**Background**

A maker of industrial automation needs a small six-axis robot arm with clear covers for trade fairs, showrooms and training rooms. It has to work as a real handling robot while people watch its drives and cables move inside it. It stands on a table and is driven by an existing separate controller, which supplies servo power, encoder lines and 24 V for lighting.

**Goals**

- Carry 3 kg, with its centre at the tool face and up to 50 mm off the tool axis.
- Reach at least 530 mm from the waist axis to the wrist centre.
- Repeat a position within ±0.05 mm.
- Turn at 150°/s or more in the first three joints and 350°/s or more in the last three.
- Turn the waist at least 150° each way.
- Show the working parts of the shoulder, arm and wrist, lit from inside.
- Bring two 4 mm air lines close to the tool.

**Constraints**

- Volume: 1,000 a year. This is a middle-priced product: cost matters, but not before function.
- Mass: 42 kg at most.
- The base, without mating plugs, stays within 350 × 260 mm in plan.
- The table has four M8 threads on a 160 mm square. After removal for service, the arm must go back within 0.2 mm at the tool.
- Tool face to ISO 9409-1-31.5-4-M5.
- No cable or hose may run outside the moving arm.
- The arm must hold its position when power fails. A runaway of the waist, shoulder or elbow at full speed must be caught inside the arm.
- Wearing drive parts must be replaceable without drawing cables out of the joints.
- Indoor use at 5 to 40 °C, with dust and fingers kept out.

**Design reasoning**

**What the joints must hold**

The worst static case is the arm stretched out level. I set the shoulder 70 mm ahead of the waist, the upper arm at 245 mm, and the wrist centre 270 mm along and 88 mm off from the elbow. Reach is 70 + 245 + √(270² + 88²) = 599 mm.

The tool face lies 85 mm beyond the wrist centre. A load 50 mm off the tool axis is therefore 99 mm from that centre. About the shoulder it gives 3 × 9.81 × 0.628 = 18.5 N m. The links beyond the shoulder weigh about 18 kg and add an estimated 46 N m, so the shoulder must hold about 64 N m.

**Cables through the joints, motors beside them**

Ten motor leads, an earth lead, a lamp pair and two hoses must cross the waist without showing outside. A motor in line with each reducer would save a belt, but it would block the axis. I use hollow reducers in the first four joints and put their motors alongside, on toothed belts. Acetal tubes with bores of 25, 25, 17.5 and 15.5 mm keep the leads off the spinning shafts.

The upper arm stands on one side only. A two-cheek arm would have to straddle the shoulder from its joint face at 86 mm to its motor cover at 114 mm, a gap of 200 mm before any metal. One side is narrower and leaves a long flat face for a window. The price is a tilting load on the joint bearings, so each hollow reducer has its own crossed roller bearing.

**Reducers and motors, joint by joint**

One arcminute of backlash at 684 mm from the waist is 0.2 mm, four times the permitted error. That rules out ordinary planetary gearheads, and strain wave gears go in all six joints.

- Waist and shoulder: 400 W motors, 60:50 belts and 100:1 reducers. The motor side gives (1.27 × 1.2 − 0.5) × 100 × 0.85 = 87 N m, and the reducer limits this to 67. A 200 W motor would give 23 N m and the next smaller reducer 40, so neither holds 64.
- Elbow: 200 W gives 40 N m, against about 25.
- Forearm roll and wrist pitch: the load needs 3 × 9.81 × 0.099 = 2.9 N m, and the wrist's own weight a little more. The drives give 8.3 and 7.8.
- Tool roll: 1.5 N m needed, 4.1 available.

The design speeds are 250, 187 and 250°/s, then 412, 412 and 660°/s. The fastest motors turn at about 5,500 rpm, which becomes a condition of purchase. Every motor has a spring-applied brake and an absolute encoder.

**A wrist drive inside the fork**

A housed gear Ø62 and 29.5 mm long, standing on the wrist's side 24 mm from the middle, would end at 53.5 mm. The cover ends at 55, so there would be no room for a pulley. I use a bare cup gear that starts inside the wrist, 18 mm from the middle, and passes through the fork.

A thin-section bearing on a steel sleeve carries the belt side. A 40 × 52 × 7 ball bearing on the other side locates the wrist both ways. The gear's twelve screws stand in four groups of three. At an even 30° spacing, some heads would stand in the belt's path.

**Cast links, flat windows**

A solid block for the base, about 290 × 224 × 261 mm, would weigh 46 kg, more than the whole arm may. Five of the six links are hollow with undercuts, which rules out pressure die casting with plain steel cores. Gravity die casting in A356 suits 1,000 a year. Sand cores form the hollows of every link but the upper arm, whose channel opens to one side. Walls are mostly 5 to 8 mm with 1° of draft, and bores and seats are milled afterwards.

Windows are flat wherever the link allows. They are laser-cut acrylic, need no mould and come off with a clear edge. Under four of the five, foam gaskets 2 mm thick are squeezed to 1.4 mm in a rebate. Of the covers, only those that bulge over motors, belts or cables are injection moulded: polycarbonate at shoulder and elbow, PC-ABS along the forearm. One tool makes both motor covers. LED strips line five openings.

**Catching a runaway**

Buffers in the path of a waist stop would each take 53° of travel. I put two curved urethane buffers, 70 mm long, in a pocket under the path, with a steel block sliding between them. A pin in the turning flange passes over the buffers and meets only the block's 10 mm tooth, at 172° either way. An estimated 60 J compresses a buffer 28 mm at 4.3 kN, and the pocket allows 34 mm.

The shoulder and elbow run onto short urethane buffers at the ends of cast ribs. The shoulder's takes an estimated 32 J in 8.4 mm at 7.6 kN. At 78 mm radius that is 593 N m. The upper arm's channel section has a modulus of about 31,000 mm³, so even the full moment gives 19 MPa, against a yield of about 90 for A356 as cast.

**Heat, belts and harness**

Each hollow-joint motor hangs on a 6 mm aluminium plate and two solid aluminium blocks, which lead its heat into the casting. The plate slides in slots, and a cam screw tensions the belt.

The harness parts at coded couplers behind the waist, shoulder and elbow drives. No plug is over 12.2 mm across, so finished lengths pass through the tubes plug by plug. To change a belt, the fitter parts the couplers, frees the earth lead and the tie, takes off the bracket and motor plate, and lifts the belt over the loose plugs. The brake leaves with the motor, so at shoulder and elbow a steel pin in the origin hole must first lock the joint, or the arm drops. Leads are tied on both sides of each joint that they pass. An earth lead runs from link to link. The hoses end at unions on the forearm.

**Building it up**

The waist drive goes into the base from above and its motor from below. The shoulder, its drive, the upper arm and the shoulder's window follow. The elbow is built on the bench with two drives. The forearm is screwed on through a hatch in its fork, and then the wrist, tool drive, panel and the remaining lamps and covers go on. The tool flange's dowel is pressed in on the bench, so the tool bearing never takes that force.

**Check against the brief**

- Payload: to be tested. On estimated masses the shoulder needs 64 of its 67 N m, the thinnest margin in the arm.
- Reach: met, 599 mm against 530. Once the stops are moved, the shoulder must still lean at least 46° forward: 70 + 245 × sin 46° + 284 = 530 mm.
- Repeatability: to be tested.
- Speed: to be tested. The joints turn at 187 and 412°/s or more if the motors reach 5,500 rpm under load.
- Waist travel: met, ±170° against ±150°. Between −170° and −95° the controller must stop the shoulder at 115°, or the arm meets the base's nose.
- Visibility and lighting: lit windows are drawn in shoulder, arm, forearm and wrist. Three of the five are smoked, so a lit sample must show whether the parts can be seen through them.
- Hidden cables: met for the arm's own cables and hoses; missed for a tool's hoses, which run outside from the forearm on. Will the buyer accept a short outside run past the tool roll?
- Air lines: missed over the last stretch. They end 174 mm behind the wrist centre, and from there a tool's hoses must run outside. Both lines must go on through the wrist's pivot to unions on the wrist; whether they fit beside its leads, and turn without a kink in the 5.5 mm between pivot and tool motor, has to be tested.
- Mass: met, about 37 kg of the 42 allowed; to be weighed.
- Base size: met, about 296 × 224 mm within 350 × 260.
- Table and refitting: the four bolts fit. Two locating pins 262 mm apart, which the table must be given, let the tool shift by up to (0.03 + 0.03) / 262 × 684 = 0.16 mm with 0.03 mm play each, against 0.2. Met on paper, but only with the pins: will the buyer have them put in the table?
- Tool face: met, with four M5 threads on 31.5 mm, a 40 mm spigot and a 20 mm recess, once the display disc and its adapter are taken off it.
- Holding without power: brakes on all axes; to be tested.
- Runaway: missed in some poses, where the arm would meet the base or its own shoulder before a buffer; elsewhere to be tested. The shoulder and elbow buffers have no stroke to spare and are renewed after a full blow. Their ribs must reach further round and carry longer buffers, so that in every pose a buffer catches the arm first; the angles have to be worked out, and the shoulder loses tens of degrees at each end of its swing, the elbow as much of its fold. The origin holes, now at −45° and 156°, must move inside the travel that is left, or the locking pins no longer go in. The model below has none of this list's changes yet; the stops, the air lines and the missing seals hold up its release. The waist bearing must survive the 593 N m for a moment, which its supplier has to confirm. Forearm roll and tool roll have no hard stops.
- Wearing parts without drawing cables: met for the belts, by the couplers; missed for the seals and reducers of the hollow joints and for both bearings that carry the wrist, since cables pass through the joints that must come apart. Will the buyer accept that leads are unplugged and drawn out for those repairs?
- Dust, fingers and temperature: missed for dust; fingers and temperature to be tested. Four windows have gaskets and the first four joints lip seals, but the moulded covers, the belt window, the connector panel and the bottom plate have no seal, and the panel stands 0.5 mm off the base along its slope. Two holes through the fork's far cheek and one through the wrist's wall, 3 to 4 mm wide, are open too. The moulded covers must get foam under their whole edges, which at 2 to 2.5 mm are too thin for a rebate like the windows', so that only the screw feet rest on metal. How the foam passes the screws has to be worked out: at the motor covers only 1.6 to 2.1 mm of metal lies outside the screw holes, and two of the elbow cap's screws stand in slots that open to the side. The belt window must be sealed too, yet still come off, since it lies over the edge of one of its cover's screws. The panel and the bottom plate must get foam as well, and the three holes must be closed.
- Controller: not shown to match. It must feed six 200 V motors, their 24 V brakes and 0.45 A of lamps, and read the encoders; the buyer has to confirm that the existing one does.
- Volume: the processes suit 1,000 a year. Cost: not costed; parts and tooling must be priced before release.

One casting risk remains. The root of the shoulder's stop rib is about 31 mm thick and may shrink inside, so the first casting is to be sectioned there.

design.py (build123d, millimetres) builds the pieces and their assembly, and ends with product, the parts list, where each made piece names the folder of its shop programs. Its other words: bodies: what moves as one, the first standing still; joins: how the copies of a body hold; joints: a tree, each at 0 in the pose drawn; stops: copies that meet at the end of a range; couples: gears, screws, belts and cables; cables: drawn only; order: each copy with the way it comes from, and how far; show: about six seconds of the product at work; stands: false if it is held, hung or bolted down; mounted: what a wall, door or bench holds; yearly: how many are made in a year; spec: the ratings, loads, sizes and flows of such a product; drives: what moves each axis; tools: tool points with their payload. Part 1 of 5:

FILE: design.py
"""Six-axis display arm with clear covers."""
import math
from functools import cache
from types import SimpleNamespace as Sizes

from build123d import *


# ---- Axes and pose
# The links reach 599 to the wrist centre
SHOULDER_X, SHOULDER_Z = 70, 350
UPPER_ARM, ELBOW_OFFSET, FOREARM, FLANGE_DROP = 245, 88, 270, 85
ARM_LEAN, FOREARM_DIP, TOOL_LEAN = 47, 31, 9
WAIST_SEAM, HUB_SEAM, ROLL_SEAM, SEAM_GAP = 261, -86, -67, 0.5
# The elbow folds both ways, as far as its stop rib lets it: folded further, the forearm would meet the shoulder
J1_RANGE, J2_RANGE, J3_RANGE, J4_RANGE, J5_RANGE, J6_RANGE = (-170, 170), (-90, 135), (-107, 166), (-160, 160), (-120, 120), (-360, 360)

# ---- Overrun stops and origin pins
# A runaway at full speed and reach with 3 kg, rotor and weight counted, brings 60 J to the stop of J1, 32 J to that of J2 and 18 J to that of J3. The buffers are of urethane:
#   J1, 95 Shore A, 12 x 24 x 70: 150 N/mm, so 28 mm and 4.3 kN; its pocket has room for 34 mm
#   J2, 60 Shore D: 900 N/mm, so 8.4 mm and 7.6 kN;  J3, 95 Shore A: 370 N/mm, so 10 mm and 3.6 kN
# Only the rotor's share of the blow goes through a reducer: 100 N m at J1 and 230 at J2, of the 284 that it bears for a moment
# The casting stands behind each buffer, and its screw only keeps it in place; a buffer is renewed after such a blow
BUFFER = Sizes(width=12, length=18, thick=15, screw=13, corner=4.2, seat=-68)
J2_OVERRUN, J3_OVERRUN, J5_OVERRUN = 1.5, 0.5, 1.5  # degrees from the end of a range to its buffer
J2_STOP = Sizes(r=78, nose=(-15, 15), rib=85, pin_r=77, lug=222, origin=-45)  # nose: the flanks of the upper arm's striker; origin: the angle at which the pin goes in
J3_STOP = Sizes(r=74, nose=(-9, 21), rib=81, pin_r=75, lug=231, origin=156)
WAIST_STOP = Sizes(r=74.5, dog=(10, 18), head=(12, 2), groove=(13, 8), pocket=(67.5, 83.5), floor=226, height=24, tooth=10)  # inside the waist ring
STOP_ARC, POCKET_ARC, STOP_PLAY, BULGE_ROOM = 30, 83, 0.5, 2  # degrees each way of J1's stop block and its pocket; room at each side of the block and of its buffers
WRIST_STOP = Sizes(pin=(6, 16), grip=0.03, sleeve=(10, 7), y=26, boss=13, meets=[(-22, -45), (31.5, -42)])  # in the far cheek of the fork, for the two ends of the wrist's foot
ORIGIN_PIN, ORIGIN_DOT, ROLL_PIN_Z, WRIST_PIN = 6, 2.5, 22, (-27, 21, 4)  # the pins of J4 and J5 go in under the cable cover, at 0

# ---- Foundry, moulding and machining
DRAFT = math.tan(math.radians(1))
STOCK, CORE_R, BLEND = 2, 2.5, 2.5  # on cast faces that are machined, in the corners of a core, and where two cast bodies meet
LEAD_IN = 0.5
PLAY, LINK_PLAY = 0.04, 0.15  # of a pilot in a bored recess, and of a flange in its link; taken off the pilot
PITCH = {2.5: 0.45, 3: 0.5, 4: 0.7, 5: 0.8, 6: 1, 8: 1.25}
CLEARANCE = {2.5: 2.9, 3: 3.4, 4: 4.5, 5: 5.5, 6: 6.6, 8: 9}
COUNTERBORE = {3: 6.5, 4: 8, 5: 9, 6: 11}
CAP_HEAD = {2.5: 4.5, 3: 5.5, 4: 7, 5: 8.5, 6: 10}
WASHER, WASHER_PLAY = {3: (7, 0.5), 4: (9, 0.8), 5: (9, 1), 6: (11, 1.6)}, 0.5  # captive under a cap screw's head, and the room for it in its seat
BUTTON_HEAD = {3: (5.7, 1.65), 4: (7.6, 2.2)}
DOWEL_D, DOWEL_L, SMALL_DOWEL, CLINCH_NUT = 5, 12, (3, 8), (5.4, 0.9, 7.9, 2)

# ---- Hollow strain wave units: z = 0 on the seat, the output looks up
UNIT_25 = Sizes(size=25, ratio=100, torque=67, od=115, flange=9, pcd=102, m=4, screw=18, body=90, depth=27.5, out_z=21, length=55.5, bore=29, shaft=35,
                out_d=76, out_pcd=57, out_n=12, out_m=4, in_d=42, in_pcd=35.5, seal=(110, 130), grams=(1428, 420, 200))
UNIT_20 = Sizes(size=20, ratio=100, torque=40, od=95, flange=8, pcd=84, m=3, screw=16, body=74, depth=25.5, out_z=19, length=51.5, bore=21, shaft=26,
                out_d=62, out_pcd=46, out_n=8, out_m=4, in_d=34, in_pcd=27.5, seal=(85, 105), grams=(938, 276, 120))
UNIT_17 = Sizes(size=17, ratio=50, torque=16, od=84, flange=7, pcd=74, m=3, screw=16, body=64, depth=28.5, out_z=20, length=56.5, bore=19, shaft=24,
                out_d=54, out_pcd=40, out_n=12, out_m=3, in_d=32, in_pcd=25.5, seal=(75, 90), grams=(680, 200, 120))
UNIT_SCREWS, INPUT_SCREWS = 12, 6
SEAT_WALL, SEAL_W, MOUTH, FLANGE_T, FLANGE_GRIP, RING_T, RING_GRIP = 10, 8, 3, 14, 7, 7.5, 4  # the casting's mouth stands over the output's face
SKIRT_DROP, SEAL_RAMP = 7, (2.25, 25)  # a flange's skirt enters the seal's lip by a ramp of this height and angle
# A motor's heat goes through its aluminium plate and two solid spacers into the casting, about 0.9 K/W
SPACER, MOTOR_PLATE_T = Sizes(length=36, inner=0.5, outer=10, screw=5.5, end=5), 6  # radii from the reducer's body
BELT_SLACK, BELT_TAKE_UP, CAM = 3, 1.5, Sizes(d=10, throw=2, turn=60)  # travel of a motor plate, and the cam screw that pushes it
TUBE_WALL, TUBE_PLAY, TUBE_END, TUBE_GRIP, TUBE_BARB, TUBE_COLLAR, LARGEST_DRILL = 1, 1.5, -51.5, 0.09, 0.4, 1.5, 25

# ---- AC servo motors with brake and absolute encoder: z = 0 on the flange, the shaft looks up
KEY_5, KEY_3 = Sizes(width=5, length=16, sunk=3, hub=2.3), Sizes(width=3, length=16, sunk=1.8, hub=1.4)  # DIN 6885
MOTOR_400 = Sizes(watts=400, torque=1.27, frame=60, corner=40, length=118, flange=7, pilot=50, pcd=70, m=5, shaft=14, reach=30, key=KEY_5, tail=24, grams=(1350, 350))
MOTOR_200 = Sizes(watts=200, torque=0.64, frame=60, corner=40, length=102, flange=7, pilot=50, pcd=70, m=5, shaft=14, reach=30, key=KEY_5, tail=24, grams=(1050, 250))
MOTOR_100 = Sizes(watts=100, torque=0.32, frame=40, corner=27, length=102, flange=5, pilot=30, pcd=46, m=4, shaft=8, reach=20, key=KEY_3, tail=20, grams=(580, 120))
MOTOR_50 = Sizes(watts=50, torque=0.16, frame=40, corner=27, length=86, flange=5, pilot=30, pcd=46, m=4, shaft=8, reach=15, key=None, tail=20, grams=(450, 80))
MOTOR_40 = Sizes(watts=40, torque=0.127, frame=28, corner=18.5, length=96, flange=4, pilot=20, pcd=32, m=2.5, shaft=6, reach=16, key=None, tail=18, grams=(230, 40))
PILOT_H, SHAFT_SHOULDER, KEY_START = 2.5, 3, 3.5
# Height and width: the power plug is too high for the encoder's socket, and the encoder plug too wide for the power socket
PLUGS, PLUG_L, PLUG_IN, SOCKET_H, SOCKET_L = {"Power plug": (7, 9.5), "Encoder plug": (5, 11)}, 13, 6, 9, 9
LATCH = Sizes(barb=0.4, width=3, low=-4.5, high=-2.5)

# ---- Belts and pulleys, HTD 3M
BELT_PITCH, BELT_BACK, BELT_LAND = 3, 0.8, 0.38
BELT_TOOTH = [(0.35, 1.1), (0.65, 0.9), (0.85, 0.5), (0.95, 0)]
GROOVE_DEPTH, GROOVE_W = 1.28, 2.1
PULLEY_W, PULLEY_RIM, PULLEY_SOCKET, PULLEY_WEB = 12.7, 1.2, 5, 4
WRIST_PULLEY_W, WRIST_PULLEY_Y, WRIST_TEETH, WRIST_BELT = 9, -44, 30, 115
PLAIN_PULLEY = Sizes(low=45.2, recess=(21, 5), set_screw=7)  # it reaches over the J5 cover's boss, so that the belt pulls in line with the bearing

# ---- Drives of J1 to J4: teeth of the reducer's pulley, the motor's pulley and the belt
DRIVE_25 = Sizes(unit=UNIT_25, motor=MOTOR_400, teeth=(60, 50, 102), spacers=(75, -75), spread=30, clock=25, hub=30, set_screw=(4, 5))
DRIVE_20 = Sizes(unit=UNIT_20, motor=MOTOR_200, teeth=(50, 40, 92), spacers=(75, -75), spread=30, clock=138, hub=30, set_screw=(4, 5))
DRIVE_17 = Sizes(unit=UNIT_17, motor=MOTOR_100, teeth=(40, 25, 57), spacers=(120, -57), spread=15, clock=162, hub=20, set_screw=(3, 4))
J2_MOTOR_ANGLE, J3_MOTOR_ANGLE, J4_MOTOR_ANGLE = 191, 42, 18

# ---- Base
BASE_HALF, BASE_WALL, BASE_FRONT, DECK_Z, RING_R = 88, 8, 21, 245, 88
RIM_R, RIM_Z, RIM_START = 112, 228, -87
PANEL_X, NOSE_X, NOSE_Z, NOSE_ANGLE, PANEL_T, PANEL_FOOT = -122, -176, 222, 55, 3, 20
NICHE_Z, NICHE_X, NICHE_HALF = 128, (-104, -68, -8), 70
FOOT_H, FOOT_HALF, FOOT_FRONT, FOOT_HOLES = 16, 100, 113, 160
# The foot goes back on a round and a diamond pin in the table, within 0.1 at the tool; its bolts have machined seats for washers of 16
FOOT_DOWELS, FOOT_DOWEL, FOOT_SEAT = [(-95, -90), (95, 90)], (8, 10), Sizes(z=14.5, width=17, corner=5.5)
HATCH, BOTTOM_RECESS, BOTTOM_T = (-111, 80, 60), 5, 2  # rear, front and half width of the opening underneath
# Capped M8 holes for the screws of the lifting brackets, which are taken off after transport; the waist ring leaves no room for an eye bolt
DECK_HOLE_R, DECK_HOLE_ANGLES, DECK_SEAT, WAIST_DOT_ANGLE = 100, (45, 90, 135, 180, 270, 315), (14, 1.5), 160
PANEL_SCREWS_TOP, PANEL_SCREWS = [(-82, 237), (82, 237)], [(-81, 170), (81, 170), (-81, 32), (81, 32)]
PLUG_Y, PLUG_FLANGE, PLUG_SCREW_Y, PLUG_CUTOUT, PLUG_BEVEL = 37.5, 60, 53, (22, 34), (12, 2.5)
PLUG_PIN, PLUG_MARK = Sizes(d=3, out=3, below=9), Sizes(side=6.5, out=1, inset=5, below=1)  # the latch pin on each flank, and the raised arrow at the first pole
# CN1 has pins and CN2 sockets, and their coding ribs differ
CN1, CN2 = Sizes(side=1, shell=(35, 41, 26.5), flange=5, screws=28, insert=8, code=-10), Sizes(side=-1, shell=(29, 43, 21.5), flange=2, screws=22, insert=17, code=10)
AIR_PORTS, LAMP_SOCKET, EARTH_POST = [(-60, 172), (-60, 145)], (55, 128), (23, 128)
# On the earth post's stud: a toothed washer on a spot that is kept bare of paint, the post's nut, two lugs, a spring washer and the lugs' own nut, both nuts at 5 N m
EARTH_STUD, EARTH_SPOT, NUT_H, TOOTHED_WASHER, SPRING_WASHER = 18, 20, 4, (8.4, 15, 0.8), (8.1, 14.8, 2)
EARTH_LUG = Sizes(hole=8.4, ring=11.6, thick=0.75, sleeve=4.3, neck=11, length=21, angles=(60, -50))
BOARD, BOARD_HOLES, BOARD_Z, BOARD_LIFT = (116, 28, 1.6), (108, 20), 44, 8  # on the back of the panel, so the cell comes out with it
BOARD_PLUGS = [(42, 8, 6), (29, 8, 11), (16, 8, 7)]  # place and height of encoder backup (JST PH), lamp supply (VH) and lamps (XH): none takes another's plug
CELL_AT, CELL_PEGS = (-46, 0), [(2.75, 6), (49.25, -6)]  # holder of an AA cell

# ---- Shoulder
TOWER_HALF, TOWER_WALL, LEDGE_Z, FLOOR_Z, J2_HUB_R = 57, 6, 286, 280, 72
WINDOW_SLOPE, WINDOW_SEAT, WINDOW_T, WINDOW_HALF, WINDOW_FRAME = 30, 62, 3, 54, 5.5
WAIST_FLANGE_D, LEDGE_SCREW_R, LEDGE_SCREWS, FLOOR_SCREW_R, FLOOR_SCREWS = 164, 75, (240, 262, 82, 98), 42, (120, 180, 240)
WAIST_SCREW_SEAT = 278.5
FAR_FACE, FAR_HUB_R, FAR_MOTOR_R, FAR_WALL, COVER_H, COVER_WALL, COVER_FOOT = 66, 68, 47.5, 6.5, 48, 2.5, 3
SKIRT_LUG = Sizes(angle=236, r=98, width=15, low=265, high=278)
PLINTH = Sizes(x0=-51, x1=4, y=-63, top=299, pad=(-40, 4, 1.5))
SEAM_NOTCH = Sizes(angles=(184, 221), width=5, deep=2.5, high=0.8)  # in the skirt's edge, for a lever

# ---- Upper arm: z along the arm from J2
J3_HUB_R, HUB_RIM, HUB_CONE, ARM_HALF, ARM_FACE, ARM_WALL = 67.5, -113, 0.85, 42, -148, 6
J2_FLANGE_D, J2_SCREW_R, J3_FLANGE_D, J3_SCREW_R, HUB_SCREWS, HUB_SCREW_SEAT = 134, 62, 106, 47.5, 12, -117
HUB_BORE, HUB_POCKET = 36, Sizes(inner=27, land=6.5, arc=52, floor=7)
RIM_SCREW_SEAT = -122  # the J3 hub's screws round the window lie shallower than those under it
ARM_COVER_T, ARM_COVER_R, ARM_SCREW_X, ARM_SCREWS_Z = 3, 41, 33, (-10, 78, 166, 254)
ARM_LUG_FACE, BELLY = -101, Sizes(half=30, low=88, high=146, face=-69, clear=2.5)  # the belly ends in the strikers of J2 and J3

# ---- Elbow: x back along the roll axis from J3, z up from the roll axis
ELBOW_HALF, ELBOW_TOP, ELBOW_WALL, ELBOW_KNEE, BARREL_BLEND = 62, 49, 5.5, 8, 4
SEAM_SECTION = [(43, -49), (54, -38), (54, 36), (43, 49)]
ELBOW_SECTION = [(52, -60), (62, -47), (62, 34), (52, 49)]
ELBOW_LEDGE = Sizes(top=38, run_in=16)  # along each flank, under its chamfer
BACK_X, BACK_LEAN = 94, 10
CAP_PROFILE, CAP_SIDE = [(105, -59), (136, -48), (136, 8.5), (116, 31), (85, 48.5)], [(90, 61.5), (136, 58.5)]  # corners in x and z, and the flank in x and y
CAP_CHAMFERS = [[(85, 51.5, 48.5), (87.5, 61.5, 37), (115, 60, 31.5)], [(105, 56, -59), (136, 58, -46), (104, 60.5, -53)]]  # three corners of each facet
CAP_FORKS, CAP_HOLES = [(-59, 27), (59, 27)], [(-55.5, -43), (55.5, -43)]  # the upper screws lie in slots that are open to the side
CAP_SCREWS = CAP_FORKS + CAP_HOLES
CAP_RELIEF = Sizes(half=ELBOW_HALF - ELBOW_WALL, width=12, high=1.5)  # under the upper screws' wells, where the J4 motor slides as its belt is tensioned
ELBOW_WEB = Sizes(half=58, corner=(106, -61), root=(55, -127))
TOP_PAD = Sizes(x=-43, length=18, half=30, top=51.3, slope=3, hole=23, depth=6)  # its two tapped holes take a clip for the tool's hoses
RIB_BACK, RIB_ROOT = -58, 145  # behind this y the stop rib goes on only as far as this angle, clear of the forearm

# ---- Forearm: in the elbow's coordinates
FORE_HALF, FORK_R, FORK_GAP, FORK_BOSS, CROTCH_X, CROTCH_TOP, FORK_KNEE = 43, 41, 34, 27, -190, -183, -206  # the cored faces of the fork stand 3 off the wrist
FORE_FLOOR, FORE_BULKHEAD, FORE_HATCH_D, FORE_BORE = 38, -79.5, 54, 30
CROTCH_HOLE = (-193, 37.5)  # through the far cheek
SIDE_FACE, SIDE_WALL, SIDE_SCREW_SEAT, SIDE_CHAMFERS = 55, 2, 46.5, (10, 7)
SIDE_SCREWS = [(-98, 43), (-198, 42), (-FOREARM - 35.5, 0), (-198, -42), (-98, -43)]
SIDE_WINDOW = [(-297.5, 25.5, 1.5), (-302.5, 9, 1.5), (-299.5, 4.5, 4), (-299, -8, 15), (-286, -25, 20), (-200, -34.5, 150), (-88, -39, 16), (-88, -8, 13)]
SIDE_BROW = [(-294, 21, 7), (-298, 9, 7), (-268, 8, 22)]  # the cover's face runs out to a corner over the screw ring
PANE_T, PANE_SCREWS, PANE_BOSS, PANE_HOLE = 1.5, [(-122, 30), (-FOREARM - 21, 21.5), (-FOREARM - 21, -23.5)], 5.8, 2.3
TOP_SEAT, TOP_WINDOW_T, TOP_WINDOW_X, TOP_WINDOW_HALF = 45.5, 3, (-180, -80), (38, 30)
TOP_SCREWS = [(-174, 32), (-174, -32), (-86, 24), (-86, -24)]
WRIST_MOTOR_Z, BRACKET_FRONT, BRACKET_LOW, BRACKET_T, BELT_SLIDE = -20, -187, -42.4, 2, 3
BRACKET_TABS = [Sizes(x=-193, way=-1, z=(-20, -8), high=9), Sizes(x=-104.5, way=1, z=(-38, -3), high=9)]  # the belt is pulled tight by the eye in the front one; the rear one slides past the cover's screw boss
BRACKET_EYE, BRACKET_NOTCH = (3, 5.5), [(-134, 3.2), (-113, -18), (-113, -3)]  # the eye's size and height
BRACKET_SCREWS = [(-180, -23.5), (-115.5, -25), (-115.5, -38)]
AIR_UNIONS, UNION_PAD = [(-96, 12), (-96, -12)], (18, 3)

# ---- Wrist: origin where the last three axes meet, the tool looks down
# J5's gear is a strain wave cup set of size 14. Its pieces have z along J5, from the wrist's middle toward the belt
CUP_SET = Sizes(ratio=80, od=50, width=6, pcd=44, pitch_d=35.56, length=28.5, boss=23, boss_t=3, bore=11, out_pcd=17, out_n=6, hole=3.5, hub=14.6, hub_h=4, shaft=6, seat=36.5)
J5_SLEEVE = Sizes(bore=36.1, flange=53, seat=35, rim=43.5)
J5_CUP = Sizes(boss=24, low=14.5, body=51, floor=15.5, flange=67, seat=22, flat=29, relief=(12, 22.5, 1), screw_r=29.5, screws=(50, 100, 150), dowel=125)
J5_COVER, CLAMP_RING = Sizes(thick=2, boss=19, relief=(37, 0.5)), Sizes(thick=3.5, pilot=5.5, bore=8.5)
THIN_BEARING, SHAFT_BEARING, SHAFT_BEARING_FLANGE, SHIM = (38.1, 47.625, 6.35), (6, 10, 3), (11.2, 0.6), (7.5, 0.2)  # 1 1/2 x 1 7/8 x 1/4 inch, and MF106
SLIP, END_PLAY, FLAT_DEPTH = 0.01, 0.3, 0.5  # of a bearing's sliding seat, along the J5 shaft, and of the flat under a set screw
SHIM_CHOICE = (0.1, 0.5)  # the shim is chosen at assembly to leave that end play, so that the fork's cheeks can flex without loading the shaft's bearings
WRIST_HALF, WRIST_FRONT, WRIST_BACK, WRIST_TOP, WRIST_FOOT, WRIST_WALL = 24, -43, 31, 69, -51, 5
WRIST_FOOT_HALF, WRIST_FOOT_X, FOOT_RELIEF = 31, -23, 44
WRIST_BOSS_Y, PIVOT_BOSS_D = 16, 9  # the side walls are 8 thick where they are tapped
WRIST_PAD = Sizes(x=-49, half=21, low=-50, high=-40, hole=14.5)
WRIST_WINDOW, WRIST_WINDOW_T, WRIST_SCREWS = (-39, 56, 20), 3, [(-15, -34), (15, -34), (-15, 51), (15, 51)]
WRIST_SLOT, WRIST_GASKET_W = Sizes(low=-33.5, high=50.5, half=14, chamfer=(9, 10), corner=4.5), 4
END_PLATE_T, END_SCREWS, END_DOWELS = 4, [(-37, 18), (-37, -18), (24, 27), (24, -27)], [(16, 27), (16, -27)]
BEARING, BEARING_Y, PIVOT_BORE, PIVOT_PILOT, PIVOT_PCD, PIVOT_SEAT, PIVOT_COLLAR = (40, 52, 7), 30, 18, 24, 32, 24, (44, 3)
BEARING_GRIP, KEEPER_PCD = 0.02, 59  # this bearing locates the wrist: its inner ring lies between collar and spacer, its outer ring between a lip and three washers
RING_NIP = 0.15  # the pivot's shoulder and the washers stand this far off their seats, so that their screws clamp the narrowest rings too
GEARHEAD = Sizes(od=62, face=-70, out_z=-71.5, out_d=38, spigot=37, top=-42, pcd=54, ratio=50)
TOOL_FLANGE = Sizes(d=40, under=0.02, pcd=31.5, recess=20, deep=6)  # ISO 9409-1-31.5-4-M5; the spigot is turned to the middle of h8
ADAPTER = Sizes(d=56, top=-78, foot=-98, nose=12, bore=8, tip=-123, pcd=21)
DISC = Sizes(d=88, top=-87, foot=-109, holes=24, hole_d=4, hole_z=-94, hole_deep=12)
CLAMP_WASHER = (30, 6)
LED_W, LED_T, LED_DROP = 4, 1.5, 1.5
GASKET_T, GASKET_W, GASKET_SET = 2, 2.2, 1.4  # closed-cell foam, squeezed 30% in its rebate when the window lies on the metal

# ---- Harness
# A lead is a loose bundle of single ETFE cores. Power: four of 0.75 mm2 and a brake pair; encoder: three screened pairs
POWER_D, LEAD_D, WIRE_D, EARTH_D, HOSE_D, BEND_R = 4, 3.2, 1.3, 2.4, 4, 18
WAIST_RING, ARM_RING, ROLL_RING = 7.3, 6.1, 5.2  # the circles on which the leads lie, in J1, in J2 and J3, and in J4
TIE_W, TIE_T, TIE_HEAD = 3.6, 1.2, (4.6, 6.4, 6.2)
POST = Sizes(half=5, near=9.5, thick=5, wall=2.2, gusset=3, tie=12.5, top=17, foot=(28, 18, 31, 3), screws=[(-9.5, 25), (9.5, 25)])  # on the motor plates
SHELF = Sizes(x=(-29.5, 52.5), half=20.5, corner=9, height=66, panel=3, skirt=11, wall=2.5, leg=5.5, gusset=7)  # carries the couplers at which the harness parts, behind J1 to J3
# Each lead has a coupler of its own, whose plug is at most 12.2 across its corners and passes the narrowest cable tube beside the other leads
COUPLERS = {"Power": Sizes(across=9.5, high=7, x=-21, y=-9.5, pitch=13), "Signal": Sizes(across=11, high=5, x=-22, y=9.5, pitch=10.5), "Lamp": Sizes(across=7.5, high=4.5, x=31, y=9.5)}
COUPLER_WALL, COUPLER_HALF, COUPLER_TAIL, COUPLED_JOINTS = 1.5, 8, 15, (3, 4, 5, 6, 2)
HOSE_COUPLER_D, HOSE_COUPLER_TOP, HOSE_COUPLERS = 9, 19, [(44, -6.5), (44, 6.5)]
SADDLE = Sizes(length=16, width=9, height=7, floor=3, roof=2, screw=-4, tie=4)
SHOULDER_SADDLE, ARM_SADDLE, NEAR_SADDLE, FORE_SADDLE = (52, 155), (0, 42), (-114, 20), (-232, 0)
FORE_WALL, FORE_RUN, WRIST_TIE_Z = -32, 47, -18  # the y of the forearm's near wall and of the leads along its far side
TERMINAL_T, TERMINAL_L, PLATE_EARTH, ARM_EARTH, FORE_EARTH, WRIST_EARTH = 1, 12, (8, 37), (22, 52), (-185, -18), (25.5, 5)


# ======== Outlines: lists of circles (x, y, r), anticlockwise, joined by tangents; a negative r bends inward

def polar(r, angle, x=0, y=0):
    return x + r * math.cos(math.radians(angle)), y + r * math.sin(math.radians(angle))


def ring_of(pcd, count, start=0):
    return [polar(pcd / 2, start + 360 * k / count) for k in range(count)]


def corners(width, height, x=0, y=0):
    return [(x + i * width / 2, y + j * height / 2) for i, j in ((-1, -1), (1, -1), (1, 1), (-1, 1))]


def rounded(points, radius=3):
    """The outline of a polygon with rounded corners; a point's third number is its own radius."""
    circles = []
    for before, point, after in zip(points[-1:] + points[:-1], points, points[1:] + points[:1]):
        here = Vector(point[:2])
        u, v = (Vector(before[:2]) - here).normalized(), (Vector(after[:2]) - here).normalized()
        r = point[2] if len(point) > 2 else radius
        centre = here + (u + v) * (r / u.cross(v).length)
        circles.append((centre.X, centre.Y, math.copysign(r, v.cross(u).Z)))
    return circles


def oblong(x0, y0, x1, y1, radius=3):
    return rounded([(x0, y0), (x1, y0), (x1, y1), (x0, y1)], radius)


def sector(inner, outer, start, end, radius):
    """The outline of a piece of a ring."""
    low, high = (math.degrees(math.asin(radius / r)) for r in (inner + radius, outer - radius))
    return [(*polar(inner + radius + 0.05, start + low), radius), (*polar(outer - radius + 0.05, start + high), radius), (0, 0, outer),
            (*polar(outer - radius + 0.05, end - high), radius), (*polar(inner + radius + 0.05, end - low), radius), (0, 0, -inner)]


def grown(outline, by):
    return [(x, y, r + by) for x, y, r in outline]


def turned(outline, angle, x=0, y=0):
    return [(*polar(math.hypot(u, v), angle + math.degrees(math.atan2(v, u)), x, y), r) for u, v, r in outline]


def arcs(outline):
    """Start, middle and end of the arc on each circle of an outline."""
    normals = [math.degrees(math.atan2(b[1] - a[1], b[0] - a[0]) - math.acos((a[2] - b[2]) / math.dist(a[:2], b[:2])))
               for a, b in zip(outline, outline[1:] + outline[:1])]
    found = []
    for (x, y, r), start, end in zip(outline, normals[-1:] + normals[:-1], normals):
        sweep = (end - start) % 360 if r > 0 else -((start - end) % 360)
        found.append([polar(r, start + sweep * part, x, y) for part in (0, 0.5, 1)])
    return found


def wire(outline):
    if len(outline) == 1:
        return Wire.make_circle(outline[0][2], Plane(origin=(*outline[0][:2], 0)))
    bends = arcs(outline)
    return Wire([edge for bend, after in zip(bends, bends[1:] + bends[:1]) for edge in (Edge.make_three_point_arc(*bend), Edge.make_line(bend[2], after[0]))])


def prism(outline, plane, low, high):
    return Solid.extrude(plane.offset(low) * Face(wire(outline)), plane.z_dir * (high - low))


def rod(d, low, high, x=0, y=0):
    return prism([(x, y, d / 2)], Plane.XY, low, high)


def lofted(plane, *sections):
    """A ruled solid through sections (height over the plane, outline)."""
    return Solid.make_loft([plane.offset(height) * wire(outline) for height, outline in sections], ruled=True)


def tapered(outline, low, high, draft=DRAFT):
    """An upright outline that has its size at low and narrows toward high; a negative draft widens it."""
    return lofted(Plane.XY, (low, outline), (high, grown(outline, -draft * abs(high - low))))


def softened(solid, axis, radius=CORE_R):
    """A solid with the edges of its two ends rounded."""
    ends = solid.faces().sort_by(axis)
    return solid.fillet(radius, ends[0].edges() + ends[-1].edges())


def drafted(outline, half):
    """An outline in x and z, drawn from the parting y = 0 to both sides; it has its size at y = +-half."""
    return lofted(Plane.XZ, (-half, outline), (0, grown(outline, half * DRAFT)), (half, outline))


def column(plan, low, high, half):
    """An upright plan whose top and bottom are drafted from the parting y = 0."""
    rise = half * DRAFT
    return prism(plan, Plane.XY, low - 5, high + 5) & lofted_along_x((-400, [(half + 5, low), (half + 5, high)], rise), (400, [(half + 5, low), (half + 5, high)], rise))


def lofted_along_x(*sections):
    """A faceted solid through sections (x, corners (y, z) of one side from below, crown on the middle line)."""
    rings = [[(0, side[0][1] - crown), *side, (0, side[-1][1] + crown), *[(-y, z) for y, z in side[::-1]]] if crown else [*side, *[(-y, z) for y, z in side[::-1]]]
             for _, side, crown in sections]
    return Solid.make_loft([Wire.make_polygon([(section[0], y, z) for y, z in points]) for section, points in zip(sections, rings)], ruled=True)


def spun(profile, plane=Plane.XY):
    """A profile of (radius, height) turned about the plane's normal."""
    return plane * Solid.revolve(Face(Wire.make_polygon([(r, 0, z) for r, z in profile])), 360, Axis.Z)


def near(y, x=0, z=0):
    """The plane at y that looks to -y; its coordinates are x and z."""
    return Plane((x, y, z), (1, 0, 0), (0, -1, 0))


def far(y, x=0, z=0):
    """The plane at y that looks to +y; its coordinates are x and -z."""
    return Plane((x, y, z), (1, 0, 0), (0, 1, 0))


def above(z):
    return Plane.XY.offset(z)


def below(z):
    """The plane at z that looks down; its coordinates are x and -y."""
    return Plane((0, 0, z), (1, 0, 0), (0, 0, -1))


def ahead(x):
    """The plane at x that looks to -x; its coordinates are -y and z."""
    return Plane((x, 0, 0), (0, -1, 0), (-1, 0, 0))


def reverse(plane, height=0):
    return Plane(plane.origin + plane.z_dir * height, plane.x_dir, -plane.z_dir)


def clocked(plane, angle):
    return Plane(plane.location * Rot(0, 0, angle))


def flipped(points):
    """Points or an outline as seen from the other side."""
    return [(p[0], -p[1], *p[2:]) for p in points[::-1]]


# ======== Machined features: each lies on a plane whose normal points at the tool

def faced(name, plane, x0, y0, x1, y1, stock=STOCK + 3):
    return Sizes(kind="face", name=name, plane=plane, area=(x0, y0, x1, y1), over=stock)


def pocket(name, plane, outline, depth, cutter=12, over=0, band=None):
    """band: how far in from the outline there is metal, if not all the way."""
    return Sizes(kind="pocket", name=name, plane=plane, outline=outline, depth=depth, cutter=cutter, over=over, band=band)


def rebate(plane, opening, width=GASKET_W):
    return pocket("Gasket rebate", plane, grown(opening, width + 0.2), GASKET_SET, band=width + 1)


def grooved(name, plane, inner, outer, depth, cutter=8):
    """A ring between two radii."""
    return Sizes(kind="ring", name=name, plane=plane, inner=inner, outer=outer, depth=depth, cutter=cutter)


def bored(name, plane, d, depth, cored=0, fit=True, over=0, sized=True):
    """fit: with a lead-in; sized: brought to size in this set-up."""
    return Sizes(kind="bore", name=name, plane=plane, d=d, depth=depth, cored=cored, fit=fit, over=over, sized=sized)


def line_bored(name, plane, d, depth):
    """Brings a bore to size through the one that it must run in line with."""
    return Sizes(kind="line", name=name, plane=plane, points=[(0, 0)], d=d, depth=depth, over=0)


def back_faced(name, plane, d, through):
    """A round seat on the inside of a wall, reached through its bore."""
    return Sizes(kind="back", name=name, plane=plane, d=d, through=through, depth=STOCK + 1)


def drilled(name, plane, points, d, depth, over=0, point=140):
    return Sizes(kind="drill", name=name, plane=plane, points=points, d=d, depth=depth, over=over, point=point)


def sunk(name, plane, points, d, over):
    """Flat seats on the plane, cut down from over above it."""
    return Sizes(kind="sink", name=name, plane=plane, points=points, d=d, depth=0, over=over)


def countersunk(name, plane, points, m):
    return Sizes(kind="cone", name=name, plane=plane, points=points, d=2.24 * m + 0.1, over=0)


def reamed(name, plane, points, d, depth):
    return Sizes(kind="ream", name=name, plane=plane, points=points, d=d, depth=depth, over=0)


def tapped(name, plane, points, m, depth, through=False):
    pitch = PITCH[m]
    return Sizes(kind="tap", name=name, plane=plane, points=points, d=m, pitch=pitch, thread=depth + 2.2 * pitch * through, wall=depth,
                 depth=depth + (3.8 if through else 3) * pitch, over=0)


def drill_point(d, angle=140):
    return d / 2 / math.tan(math.radians(angle / 2))


def swept_by(cut):
    """The solids that one feature takes away."""
    if cut.kind == "face":
        x0, y0, x1, y1 = cut.area
        return [cut.plane * Pos(x0, y0) * Solid.make_box(x1 - x0, y1 - y0, cut.over)]
    if cut.kind == "pocket":
        return [prism(cut.outline, cut.plane, -cut.depth, cut.over)]
    if cut.kind == "ring":
        return [spun([(cut.inner, -cut.depth), (cut.outer, -cut.depth), (cut.outer, 0), (cut.inner, 0)], cut.plane)]
    r = cut.d / 2
    if cut.kind == "back":
        return [prism([(0, 0, r)], cut.plane, -cut.depth, 0)]
    top = cut.over + 0.2
    if cut.kind == "bore":
        mouth = [(r, -LEAD_IN), (r + LEAD_IN, 0), (r + LEAD_IN, 0.01), (0, 0.01)] if cut.fit else [(r, cut.over), (0, cut.over)]
        return [spun([(0, -cut.depth), (r, -cut.depth), *mouth], cut.plane)]
    if cut.kind == "tap":
        core = r - cut.pitch / 2
        profile = [(0, -cut.depth - drill_point(2 * core)), (core, -cut.depth), (core, -cut.thread), (r, -cut.thread), (r, 0), (0, 0)]
    elif cut.kind == "ream":
        core = r - 0.1
        profile = [(0, -cut.depth - 1 - drill_point(2 * core)), (core, -cut.depth - 1), (core, -cut.depth), (r, -cut.depth), (r, 0), (0, 0)]
    elif cut.kind == "cone":
        profile = [(0, -r), (r, 0), (0, 0)]
    else:
        profile = [(0, -cut.depth - (drill_point(cut.d, cut.point) if cut.kind == "drill" else 0)), (r, -cut.depth), (r, cut.over), (0, cut.over)]
    hole = spun(profile)
    return [cut.plane * Pos(*point) * hole for point in cut.points]


def machine(cuts):
    """Takes the features off the part that is being built."""
    for cut in cuts:
        add(swept_by(cut), mode=Mode.SUBTRACT)


def thread(plane, point, m, depth, male=False):
    return {"male": male, "d": m, "pitch": PITCH[m], "from": list(plane.from_local_coords((*point, 0))), "to": list(plane.from_local_coords((*point, -depth)))}


def threads_of(cuts):
    return [thread(cut.plane, point, cut.d, cut.wall) for cut in cuts if cut.kind == "tap" for point in cut.points]


# ======== Where the joints lie

def pitch_r(teeth):
    return teeth * BELT_PITCH / (2 * math.pi)


def centre_distance(teeth):
    r1, r2 = pitch_r(teeth[0]), pitch_r(teeth[1])
    free = BELT_PITCH * teeth[2] - math.pi * (r1 + r2)
    return (free + math.sqrt(free ** 2 - 8 * (r1 - r2) ** 2)) / 4


ARM_FRAME = Pos(SHOULDER_X, 0, SHOULDER_Z) * Rot(0, -ARM_LEAN, 0)
ELBOW_FRAME = Pos((ARM_FRAME * Pos(0, 0, UPPER_ARM)).position) * Rot(0, -FOREARM_DIP, 0) * Pos(0, 0, ELBOW_OFFSET)
WRIST_FRAME = Pos((ELBOW_FRAME * Pos(-FOREARM, 0, 0)).position) * Rot(0, TOOL_LEAN, 0)

# Each reducer's seat in the casting that carries it; x points at the motor
J1_SEAT = clocked(above(WAIST_SEAM - UNIT_25.out_z - MOUTH), 180)
J2_SEAT = clocked(near(HUB_SEAM + UNIT_25.out_z + MOUTH, SHOULDER_X, SHOULDER_Z), J2_MOTOR_ANGLE)
J3_SEAT = clocked(near(HUB_SEAM + UNIT_20.out_z + MOUTH, 0, -ELBOW_OFFSET), J3_MOTOR_ANGLE)
J4_SEAT = clocked(ahead(ROLL_SEAM + UNIT_17.out_z + MOUTH), J4_MOTOR_ANGLE)
LINK_RECESS, RING_RECESS = FLANGE_T - MOUTH - SEAM_GAP, RING_T - MOUTH - SEAM_GAP
MOTOR_FACE = -SEAT_WALL - SPACER.length - MOTOR_PLATE_T
HUB_FACE = HUB_SEAM - SEAM_GAP
FAR_OUTLINE = [(0, 0, FAR_HUB_R), (centre_distance(DRIVE_25.teeth), 0, FAR_MOTOR_R)]
FAR_ANGLES = (80, 140, 220, 280, 0)
FAR_SCREWS = [polar(FAR_HUB_R - FAR_WALL / 2 - 0.5, angle) for angle in FAR_ANGLES[:-1]] + [polar(FAR_MOTOR_R - FAR_WALL / 2, 0, FAR_OUTLINE[1][0])]


def spacer_points(drive):
    """The screws of a motor's two spacers; the first is also the place of its cam."""
    return [polar(drive.unit.body / 2 + SPACER.screw, angle + side * drive.spread) for angle in drive.spacers for side in (1, -1)]


def seat_core(unit, seat):
    """The cored bore and recess of a reducer's seat."""
    body, recess = unit.body / 2 - STOCK, unit.od / 2
    return spun([(0, -SEAT_WALL - 6), (body, -SEAT_WALL - 6), (body, STOCK), (recess, STOCK), (recess, unit.out_z + 8), (0, unit.out_z + 8)], seat)


def seat_cuts(joint, drive, seat):
    unit, mouth = drive.unit, drive.unit.out_z + MOUTH
    return [bored(f"{joint} seal bore", seat.offset(mouth), unit.seal[1], SEAL_W, unit.od),
            bored(f"{joint} reducer seat", seat.offset(mouth - SEAL_W), unit.od + 3, mouth - SEAL_W, unit.body - 2 * STOCK, fit=False),
            bored(f"{joint} reducer bore H7", seat, unit.body, SEAT_WALL + STOCK + 1, unit.body - 2 * STOCK),
            back_faced(f"{joint} spacer seat", seat.offset(-SEAT_WALL), unit.body + 2 * SPACER.outer + 2, unit.body),
            tapped(f"{joint} reducer screws", seat, ring_of(unit.pcd, UNIT_SCREWS), unit.m, SEAT_WALL, through=True),
            drilled(f"{joint} spacer screws", seat, spacer_points(drive), CLEARANCE[4], SEAT_WALL + 0.5),
            countersunk(f"{joint} spacer screws", seat, spacer_points(drive), 4)]


def buffer_seats(stop, hub, angles):
    """The seats of the two buffers on a stop rib, which runs anticlockwise from the first angle to the second; y points out of a buffer's face."""
    return [clocked(Plane(hub.offset(-BUFFER.seat).location * Pos(*polar(stop.r, angle))), angle + turn) for angle, turn in zip(angles, (180, 0))]


def stop_cuts(stop, hub, angles, pin_angle, wall):
    """Seats and screws of the buffers on a barrel, and the hole for the origin pin between them."""
    cuts, half = [], BUFFER.width / 2 + 0.3
    for seat, (x0, x1) in zip(buffer_seats(stop, hub, angles), ((-half - 8, half), (-half, half + 8))):
        cuts += [pocket("Buffer seat", seat, oblong(x0, -BUFFER.length, x1, 7, BUFFER.corner), 0, 8, over=BUFFER.seat - HUB_SEAM),
                 tapped("Buffer screw", seat, [(0, -BUFFER.screw)], 4, wall)]
    return cuts + [reamed("Origin pin hole", hub.offset(BUFFER.thick - BUFFER.seat), [polar(stop.pin_r, pin_angle)], ORIGIN_PIN, 12)]


def origin_dot(plane, point=(0, 0), tip=118):
    return drilled("Origin mark", plane, [point], ORIGIN_DOT, 1, over=1, point=tip)


def far_plane(seat):
    """The face of a motor cover, on the far side of a J2 or J3 seat."""
    return reverse(seat, seat.origin.Y - FAR_FACE)


def far_boss(seat, reach):
    """The housing of a motor and its belt, from y = reach to its cover's face."""
    return lofted(far_plane(seat), *[(y - FAR_FACE, grown(FAR_OUTLINE, (FAR_FACE + STOCK - abs(y)) * DRAFT)) for y in (reach, 0, FAR_FACE + STOCK) if y >= reach])


def far_cuts(seat, over):
    return [pocket("Motor cover face", far_plane(seat), grown(FAR_OUTLINE, 1.5), 0, 16, over=over, band=FAR_WALL + 4),
            tapped("Motor cover screws", far_plane(seat), FAR_SCREWS, 3, 8)]


# ======== Base

NOSE_FOOT = NOSE_Z - (PANEL_X - NOSE_X) / math.tan(math.radians(NOSE_ANGLE))
SLOPE = Plane(((NOSE_X + PANEL_X) / 2, 0, (NOSE_Z + NOSE_FOOT) / 2), (0, -1, 0), (-math.cos(math.radians(NOSE_ANGLE)), 0, -math.sin(math.radians(NOSE_ANGLE))))
WAIST_PIN = [polar(SKIRT_LUG.r - 4.5, SKIRT_LUG.angle)]
ORIGIN_MARKS = [[origin_dot(Plane((*polar(RING_R, WAIST_DOT_ANGLE), WAIST_SEAM + side * 3.5), z_dir=(*polar(1, WAIST_DOT_ANGLE), 0)))] for side in (-1, 1)]
DECK_HOLES, DECK_SEAT_Z = [polar(DECK_HOLE_R, angle) for angle in DECK_HOLE_ANGLES], DECK_Z - DECK_SEAT[1]
WAIST_POCKET = sector(*WAIST_STOP.pocket, -POCKET_ARC, POCKET_ARC, 6.5)
WAIST_BUFFER_SCREWS = [polar(sum(WAIST_STOP.pocket) / 2, side * (POCKET_ARC - 4)) for side in (1, -1)]
FOOT_BOLTS = corners(FOOT_HOLES, FOOT_HOLES)
BOTTOM_OPENING = oblong(HATCH[0], -HATCH[2], HATCH[1], HATCH[2], 35)
BOTTOM_SCREWS = [(x, y * (HATCH[2] + 5)) for x in (-60, 35) for y in (-1, 1)]


def base_plan(inset=0):
    return [(NOSE_X - 20, inset + 5 - BASE_HALF, 5), (BASE_FRONT, 0, BASE_HALF - inset), (NOSE_X - 20, BASE_HALF - inset - 5, 5)]


def niche(side, wall=0):
    """The hollow in the base's flank that leaves room for a rear foot bolt."""
    back, bend, run_out = NICHE_X
    sections = []
    for y, front in ((NICHE_HALF - wall, bend), (BASE_HALF + 2 - wall, run_out + 6), (FOOT_HALF + 5, run_out + 7)):
        flare = (y - NICHE_HALF) * 2 * DRAFT
        sections.append((side * y, oblong(back - flare - wall, FOOT_H - 6 - 30 * bool(wall), front, NICHE_Z + flare + wall, 4)))
    return lofted(Plane.XZ, *sections)

@cache
def base_outside():
    deck, back, nose = DECK_Z - 1, PANEL_X + PANEL_T - STOCK, NOSE_X + PANEL_T - 1.5
    side = rounded([(back, -STOCK), (RIM_R + 10, -STOCK), (RIM_R + 10, deck), (nose, deck, 0.5), (nose, NOSE_Z), (back, NOSE_FOOT, 4)])
    with BuildPart() as body:
        add(prism(base_plan(), Plane.XY, -10, DECK_Z + 10))
        add(column([(RIM_START + 3, 4 - BASE_HALF, 5), (0, 0, RIM_R), (RIM_START + 3, BASE_HALF - 4, 5)], RIM_Z, DECK_Z + 5, RIM_R))
        add(drafted(side, RIM_R + 1), mode=Mode.INTERSECT)
        add([niche(1), niche(-1)], mode=Mode.SUBTRACT)
        fillet(body.edges(Select.NEW), BLEND)
        add(drafted(oblong(NICHE_X[0] - 3, -STOCK, FOOT_FRONT, FOOT_H, 2), FOOT_HALF))  # foot
        add(column([(0, 0, RING_R)], DECK_Z - 8, WAIST_SEAM + STOCK, RING_R))
        x, y = DECK_HOLES[0]
        add(column([(x, -y, 9), (x + 2, 0, 9), (x, y, 9), (x - 20, 0, 9)], RIM_Z - 15, RIM_Z + 4, y + 9))  # bosses under the front holes of the deck
        fillet([edge for edge in body.edges() if abs(math.hypot((edge @ 0.5).X, (edge @ 0.5).Y) - RING_R) < 0.01 and abs((edge @ 0.5).Z - DECK_Z) < 2], BLEND)
    return body.part


@cache
def base_room():
    roof, seat_back = DECK_Z - BASE_WALL, J1_SEAT.origin.Z - SEAT_WALL - STOCK
    with BuildPart() as room:
        add(softened(prism(base_plan(BASE_WALL + 4), Plane.XY, FOOT_H + 10, roof), Axis.Z))
        inside = BASE_HALF - BASE_WALL
        add(softened(prism([(PANEL_X + 18, 6 - inside, 6), (BASE_FRONT, 0, inside), (PANEL_X + 18, inside - 6, 6)], Plane.XY, FOOT_H, roof), Axis.Z))
        add([niche(1, BASE_WALL - 1), niche(-1, BASE_WALL - 1)], mode=Mode.SUBTRACT)
        add(softened(rod(2 * inside - 6, roof - 6, WAIST_SEAM - WAIST_STOP.groove[1] - BASE_WALL), Axis.Z))
        add(prism([(0, 0, UNIT_25.seal[1] / 2 + 4)], Plane.XY, seat_back, WAIST_SEAM), mode=Mode.SUBTRACT)
        add([rod(20, roof - 16, DECK_Z + 2, *point) for point in DECK_HOLES if point[0] < -1], mode=Mode.SUBTRACT)  # bosses under the rear holes of the deck
        under_stop = sector(WAIST_STOP.pocket[0] - 6, WAIST_STOP.pocket[1] + 5, -POCKET_ARC - 9, POCKET_ARC + 9, 5)  # floor and ends of the stop's pocket
        add(prism(under_stop, Plane.XY, WAIST_STOP.floor - BASE_WALL, WAIST_SEAM), mode=Mode.SUBTRACT)
        add(prism(grown(WAIST_POCKET, -STOCK), Plane.XY, WAIST_STOP.floor + STOCK, WAIST_SEAM + 8))
        add(seat_core(UNIT_25, J1_SEAT))
        add(prism(BOTTOM_OPENING, Plane.XY, -10, FOOT_H + 11))
    return room.part


def bolt_seat(x, y):
    """A foot bolt's seat, cut from the side with the cutter's flank, since the rim stands over it."""
    seat, inner = FOOT_SEAT, abs(y) - FOOT_SEAT.width / 2
    half = seat.width / 2 + seat.corner
    outline = oblong(x - half, seat.z, x + half, seat.z + 2 * seat.corner + 0.5, seat.corner)
    return pocket("Foot bolt seat", *((near(-inner), outline) if y < 0 else (far(inner), flipped(outline))), 0, 10, over=FOOT_HALF - inner + 1)


def base_cuts():
    frame, stop, (groove, deep) = BASE_HALF + 14, WAIST_STOP, WAIST_STOP.groove
    in_rim = [point for point in DECK_HOLES if abs(point[0]) < 1]
    return [faced("Foot", below(0), PANEL_X - 4, -frame, FOOT_FRONT + 4, frame),
            pocket("Bottom plate recess", below(0), oblong(HATCH[0] - 4, -HATCH[2] - 11, HATCH[1] + 6, HATCH[2] + 11, 30), BOTTOM_RECESS, 16, band=18),
            tapped("Bottom plate screws", below(BOTTOM_RECESS), BOTTOM_SCREWS, 4, 7),
            drilled("Foot bolts M8", below(0), FOOT_BOLTS, CLEARANCE[8], FOOT_H + 2),
            reamed("Locating holes", below(0), flipped(FOOT_DOWELS), *FOOT_DOWEL),
            faced("Waist ring", above(WAIST_SEAM), -RING_R - 2, -RING_R - 2, RING_R + 2, RING_R + 2),
            *seat_cuts("J1", DRIVE_25, J1_SEAT),
            pocket("Pocket of the stop", above(WAIST_SEAM), WAIST_POCKET, WAIST_SEAM - stop.floor),
            pocket("Groove for the dog", above(WAIST_SEAM), sector(stop.r - groove / 2, stop.r + groove / 2, POCKET_ARC - 12, 372 - POCKET_ARC, 4.5), deep, 8),
            tapped("Buffer screws", above(stop.floor), WAIST_BUFFER_SCREWS, 4, BASE_WALL, through=True),
            sunk("Cap seats", above(DECK_SEAT_Z), DECK_HOLES, DECK_SEAT[0], 4),
            tapped("Lifting bracket screws", above(DECK_SEAT_Z), [point for point in DECK_HOLES if point not in in_rim], 8, 14),
            tapped("Lifting bracket screws", above(DECK_SEAT_Z), in_rim, 8, DECK_SEAT_Z - RIM_Z, through=True),
            drilled("Origin pin hole", above(DECK_Z - 1), WAIST_PIN, 5, 8, over=2),
            faced("Nose", ahead(NOSE_X + PANEL_T), -frame, NOSE_Z - 8, frame, DECK_Z + 4),
            pocket("Panel face", ahead(PANEL_X + PANEL_T), oblong(-frame - 12, -14, frame + 12, NOSE_FOOT + 2, 11), 0, 20, over=6, band=42),
            tapped("Panel screws, top", ahead(NOSE_X + PANEL_T), PANEL_SCREWS_TOP, 4, 9),
            tapped("Panel screws", ahead(PANEL_X + PANEL_T), PANEL_SCREWS, 4, 8),
            pocket("Slope", SLOPE.offset(-PANEL_T - 0.5), oblong(-frame - 2, -34, frame + 2, 48, 11), 0, 20, over=6, band=32),
            *[bolt_seat(*point) for point in FOOT_BOLTS]]


def make_base():
    with BuildPart() as base:
        add(base_outside())
        add(base_room(), mode=Mode.SUBTRACT)
        machine(base_cuts() + ORIGIN_MARKS[0])
    return base.part


# ======== Shoulder, in the base's coordinates

WINDOW = Plane(Pos(SHOULDER_X, 0, SHOULDER_Z) * Rot(0, -WINDOW_SLOPE, 0) * Pos(0, 0, WINDOW_SEAT))
WINDOW_OUTLINE = [(-117, 3 - WINDOW_HALF, 3), (-18, 20 - WINDOW_HALF, 20), (-18, WINDOW_HALF - 20, 20), (-117, WINDOW_HALF - 3, 3), (-86, 0, 58)]
WINDOW_OPENING = [(-106, -30, 14), (-24, -28, 16), (-24, 28, 16), (-106, 30, 14), (-86, 0, 49)]
WINDOW_SCREWS = [(x, side * y) for x, y in ((-116, 48), (-64, 50), (-9, 44)) for side in (-1, 1)]
WAIST_SCREWS = [polar(LEDGE_SCREW_R, angle) for angle in LEDGE_SCREWS] + [polar(FLOOR_SCREW_R, angle) for angle in FLOOR_SCREWS]
WAIST_DOWEL, WAIST_DOG = [polar(LEDGE_SCREW_R, 285)], [(-WAIST_STOP.r, 0)]
J2_HUB = near(0, SHOULDER_X, SHOULDER_Z)
J2_RIB = (90 - J2_RANGE[0] + J2_OVERRUN + J2_STOP.nose[1], 450 - J2_RANGE[1] - J2_OVERRUN + J2_STOP.nose[0])
SHOULDER_SADDLE_SEAT = clocked(Plane((*polar(*SHOULDER_SADDLE), FLOOR_Z + STOCK)), SHOULDER_SADDLE[1] + 180)


def tower_side(lift, low):
    """The shoulder seen along J2, up to a slope that lies lift over the window's seat."""
    ends = [WINDOW.from_local_coords((x, 0, lift)) for x in (0, -165)]
    return rounded([(ends[1].X, low), (SHOULDER_X + 8, low), (SHOULDER_X + 8, SHOULDER_Z), (ends[0].X, ends[0].Z), (ends[1].X, ends[1].Z)])


def tower_plan(inset, half):
    return prism([(0, 0, RING_R - inset), (200, 0, RING_R - inset)], Plane.XY, 200, 500) & Solid.make_box(400, 2 * half, 400, Plane((-200, -half, 150)))


@cache
def shoulder_outside():
    widest, lug = J2_HUB_R + 1.5, SKIRT_LUG
    with BuildPart() as body:
        add(drafted(tower_side(STOCK, LEDGE_Z - 12), TOWER_HALF + 1))
        add(tower_plan(0, TOWER_HALF), mode=Mode.INTERSECT)
        add(column([(0, 0, RING_R)], WAIST_SEAM + SEAM_GAP - STOCK, LEDGE_Z, RING_R))
        add(spun([(0, -TOWER_HALF - 1), (FAR_HUB_R + 1, -TOWER_HALF - 1), (widest, 0), (J2_HUB_R, STOCK - HUB_SEAM), (0, STOCK - HUB_SEAM)], J2_HUB))
        add(far_boss(J2_SEAT, TOWER_HALF - 7))
        rib = sector(J2_HUB_R - 12, J2_STOP.rib, *J2_RIB, 3)  # it carries a buffer at each end
        add(lofted(J2_HUB, (-20, grown(rib, -2)), (0, grown(rib, 1.5)), (BUFFER.thick - BUFFER.seat, rib)))
        web = oblong(PLINTH.x1 + 18, LEDGE_Z - 6, SHOULDER_X - 20, LEDGE_Z + 13)
        add(lofted(near(0), (2 - FAR_FACE, web), (0, grown(web, 1.4))))
        web = oblong(-16, LEDGE_Z - 5, PLINTH.x1 + 24, LEDGE_Z + 12)
        add(lofted(near(0), (1.5 - FAR_FACE, web), (2 - TOWER_HALF, grown(web, 0.3))))
        add(lofted(near(0), (TOWER_HALF - 2, oblong(PLINTH.x0 - 3, LEDGE_Z - 8, PLINTH.x1 + 20, PLINTH.top + 3, 5)),
                   (-PLINTH.y, oblong(PLINTH.x0, LEDGE_Z - 7, PLINTH.x1 + 17, PLINTH.top, 3))))
        left, right = (polar(lug.r, lug.angle + side * math.degrees(lug.width / 2 / lug.r)) for side in (-1, 1))
        add(column(rounded([(left[0] - 4, left[1] + 24), left, right, (right[0] + 20, right[1] + 4), (right[0] + 21, right[1] + 24)], 2), lug.low, lug.high, lug.r))
        fillet(body.edges(Select.NEW), BLEND)
        flank = [edge for edge in body.edges() if all(abs((edge @ t).Y + TOWER_HALF) < 0.05 for t in (0, 0.5, 1))]
        fillet([edge for edge in flank if edge.bounding_box().min.X > PLINTH.x0 - 5], BLEND)  # where plinth, rib and barrel meet the tower
        fillet([edge for edge in body.edges() if (edge @ 0.5).Y < PLINTH.y - 3 and abs((edge @ 0.5).Z - LEDGE_Z) < 1 and abs((edge @ 0).X - (edge @ 1).X) < 2 < (edge @ 0.5).X], BLEND)  # where the rib meets the ledge
        pad = oblong(PLINTH.pad[0], LEDGE_Z - 4, PLINTH.pad[1], PLINTH.top - 1, 1)
        add(lofted(near(0), (-PLINTH.y - 0.5, grown(pad, 0.8)), (PLINTH.pad[2] - PLINTH.y, pad)))
    return body.part


@cache
def shoulder_room():
    inside = TOWER_HALF - TOWER_WALL
    with BuildPart() as room:
        add(softened(prism(tower_side(-WINDOW_FRAME, FLOOR_Z + STOCK), near(0), -inside, inside), Axis.Y))
        add(tower_plan(TOWER_WALL + 0.5, inside + 1), mode=Mode.INTERSECT)
        add(prism(oblong(30, 250, 100, 310), near(0), -60, 60), mode=Mode.SUBTRACT)
        add(prism([(SHOULDER_X - 45, SHOULDER_Z - 43, 24), (SHOULDER_X, SHOULDER_Z, J2_HUB_R - TOWER_WALL - 3)], near(0), -inside + 0.5, inside))
        add(prism([(0, 0, J2_HUB_R - TOWER_WALL - 2)], J2_SEAT, -SEAT_WALL - STOCK, 0), mode=Mode.SUBTRACT)
        add(prism(grown(FAR_OUTLINE, -FAR_WALL), far_plane(J2_SEAT), -20, 8))
        add(prism(oblong(-170, -TOWER_HALF - 3, 40, TOWER_HALF + 6), WINDOW, -WINDOW_FRAME, 20), mode=Mode.SUBTRACT)
        add(seat_core(UNIT_25, J2_SEAT))
        add(prism(grown(WINDOW_OPENING, -STOCK), WINDOW, -12, 14))
        add(spun([(0, 250), (WAIST_FLANGE_D / 2 - 3, 250), (WAIST_FLANGE_D / 2 - 3, WAIST_SEAM + 9), (20, WAIST_SEAM + 9), (20, FLOOR_Z - 4), (28, FLOOR_Z + 4), (0, FLOOR_Z + 4)]))
    return room.part


def shoulder_cuts():
    foot, reach = WAIST_SEAM + SEAM_GAP, J2_HUB_R + 2
    recess, floor = below(foot + LINK_RECESS), FLOOR_Z + STOCK - foot - LINK_RECESS
    seat_outline = rounded([(-160, -WINDOW_HALF - 5, 9), (3, -WINDOW_HALF - 5, 20), (3, WINDOW_HALF + 7, 20), (-160, WINDOW_HALF + 7, 9)])  # wider than the elbow's cap, which swings over it
    notch = oblong(RING_R - SEAM_NOTCH.deep, -SEAM_NOTCH.width / 2, RING_R + 6, SEAM_NOTCH.width / 2, 2.2)
    return [*far_cuts(J2_SEAT, RING_R - FAR_FACE),
            bored("J2 barrel", near(HUB_SEAM, SHOULDER_X, SHOULDER_Z), 2 * reach, 0, UNIT_25.od - 2, fit=False, over=STOCK + 0.5),
            *seat_cuts("J2", DRIVE_25, J2_SEAT),
            *stop_cuts(J2_STOP, J2_HUB, J2_RIB, J2_STOP.lug - J2_STOP.origin, 8),
            faced("Skirt", below(foot), -RING_R - 2, -RING_R - 2, RING_R + 2, RING_R + 2),
            *[pocket("Lever notch", clocked(below(foot), -angle), notch, SEAM_NOTCH.high, 4) for angle in SEAM_NOTCH.angles],
            bored("Recess for the J1 flange", below(foot), WAIST_FLANGE_D, LINK_RECESS, 36),
            drilled("Waist screws", recess, flipped(WAIST_SCREWS), CLEARANCE[6], 11),
            reamed("Waist dowel", recess, flipped(WAIST_DOWEL), DOWEL_D, 7),
            tapped("Saddle screw", reverse(SHOULDER_SADDLE_SEAT, -floor), [(SADDLE.screw, 0)], 3, floor, through=True),
            drilled("Origin pin hole", below(SKIRT_LUG.low), flipped(WAIST_PIN), 5, SKIRT_LUG.high - SKIRT_LUG.low + 1, over=1),
            sunk("Waist screw seats", above(WAIST_SCREW_SEAT), WAIST_SCREWS, WASHER[6][0] + WASHER_PLAY, 27.5),
            pocket("Window seat", WINDOW, seat_outline, 0, 16, over=13, band=40),
            pocket("Window opening", WINDOW, WINDOW_OPENING, 7, 16, band=STOCK),
            rebate(WINDOW, WINDOW_OPENING),
            tapped("Window screws", WINDOW, WINDOW_SCREWS, 3, WINDOW_FRAME, through=True)]


def make_shoulder():
    with BuildPart() as shoulder:
        add(shoulder_outside())
        add(shoulder_room(), mode=Mode.SUBTRACT)
        machine(shoulder_cuts() + ORIGIN_MARKS[1])
    return shoulder.part


# ======== Upper arm

HUBS = [Sizes(name="J2", z=0, r=J2_HUB_R, flange=J2_FLANGE_D, screws=ring_of(2 * J2_SCREW_R, HUB_SCREWS), dowel=[polar(J2_SCREW_R, 255)], stop=J2_STOP, along=90, lug=6),
        Sizes(name="J3", z=UPPER_ARM, r=J3_HUB_R, flange=J3_FLANGE_D, screws=ring_of(2 * J3_SCREW_R, HUB_SCREWS, 15), dowel=[polar(J3_SCREW_R, 0)], stop=J3_STOP, along=270, lug=10)]
J3_INNER_SCREWS = [(x, z) for x, z in HUBS[1].screws if z < 0 and abs(x) < ARM_HALF]
J3_RIM_SCREWS = [point for point in HUBS[1].screws if point not in J3_INNER_SCREWS]
HUB_SEATS = [(near(HUB_SCREW_SEAT), HUBS[0].screws), (near(HUB_SCREW_SEAT, 0, UPPER_ARM), J3_INNER_SCREWS), (near(RIM_SCREW_SEAT, 0, UPPER_ARM), J3_RIM_SCREWS)]
ARM_SCREWS = [(side * ARM_SCREW_X, z) for z in ARM_SCREWS_Z for side in (-1, 1)]
JACK_HOLE, JACK_SEAT = [(0, UPPER_ARM + J3_SCREW_R)], HUB_SCREW_SEAT - 7  # a long screw in it pushes the J3 flange out of its recess
ARM_ENDS = [Location(), Pos(0, 0, UPPER_ARM) * Rot(0, 180, 0)]  # each hub has a tie saddle and an earth terminal
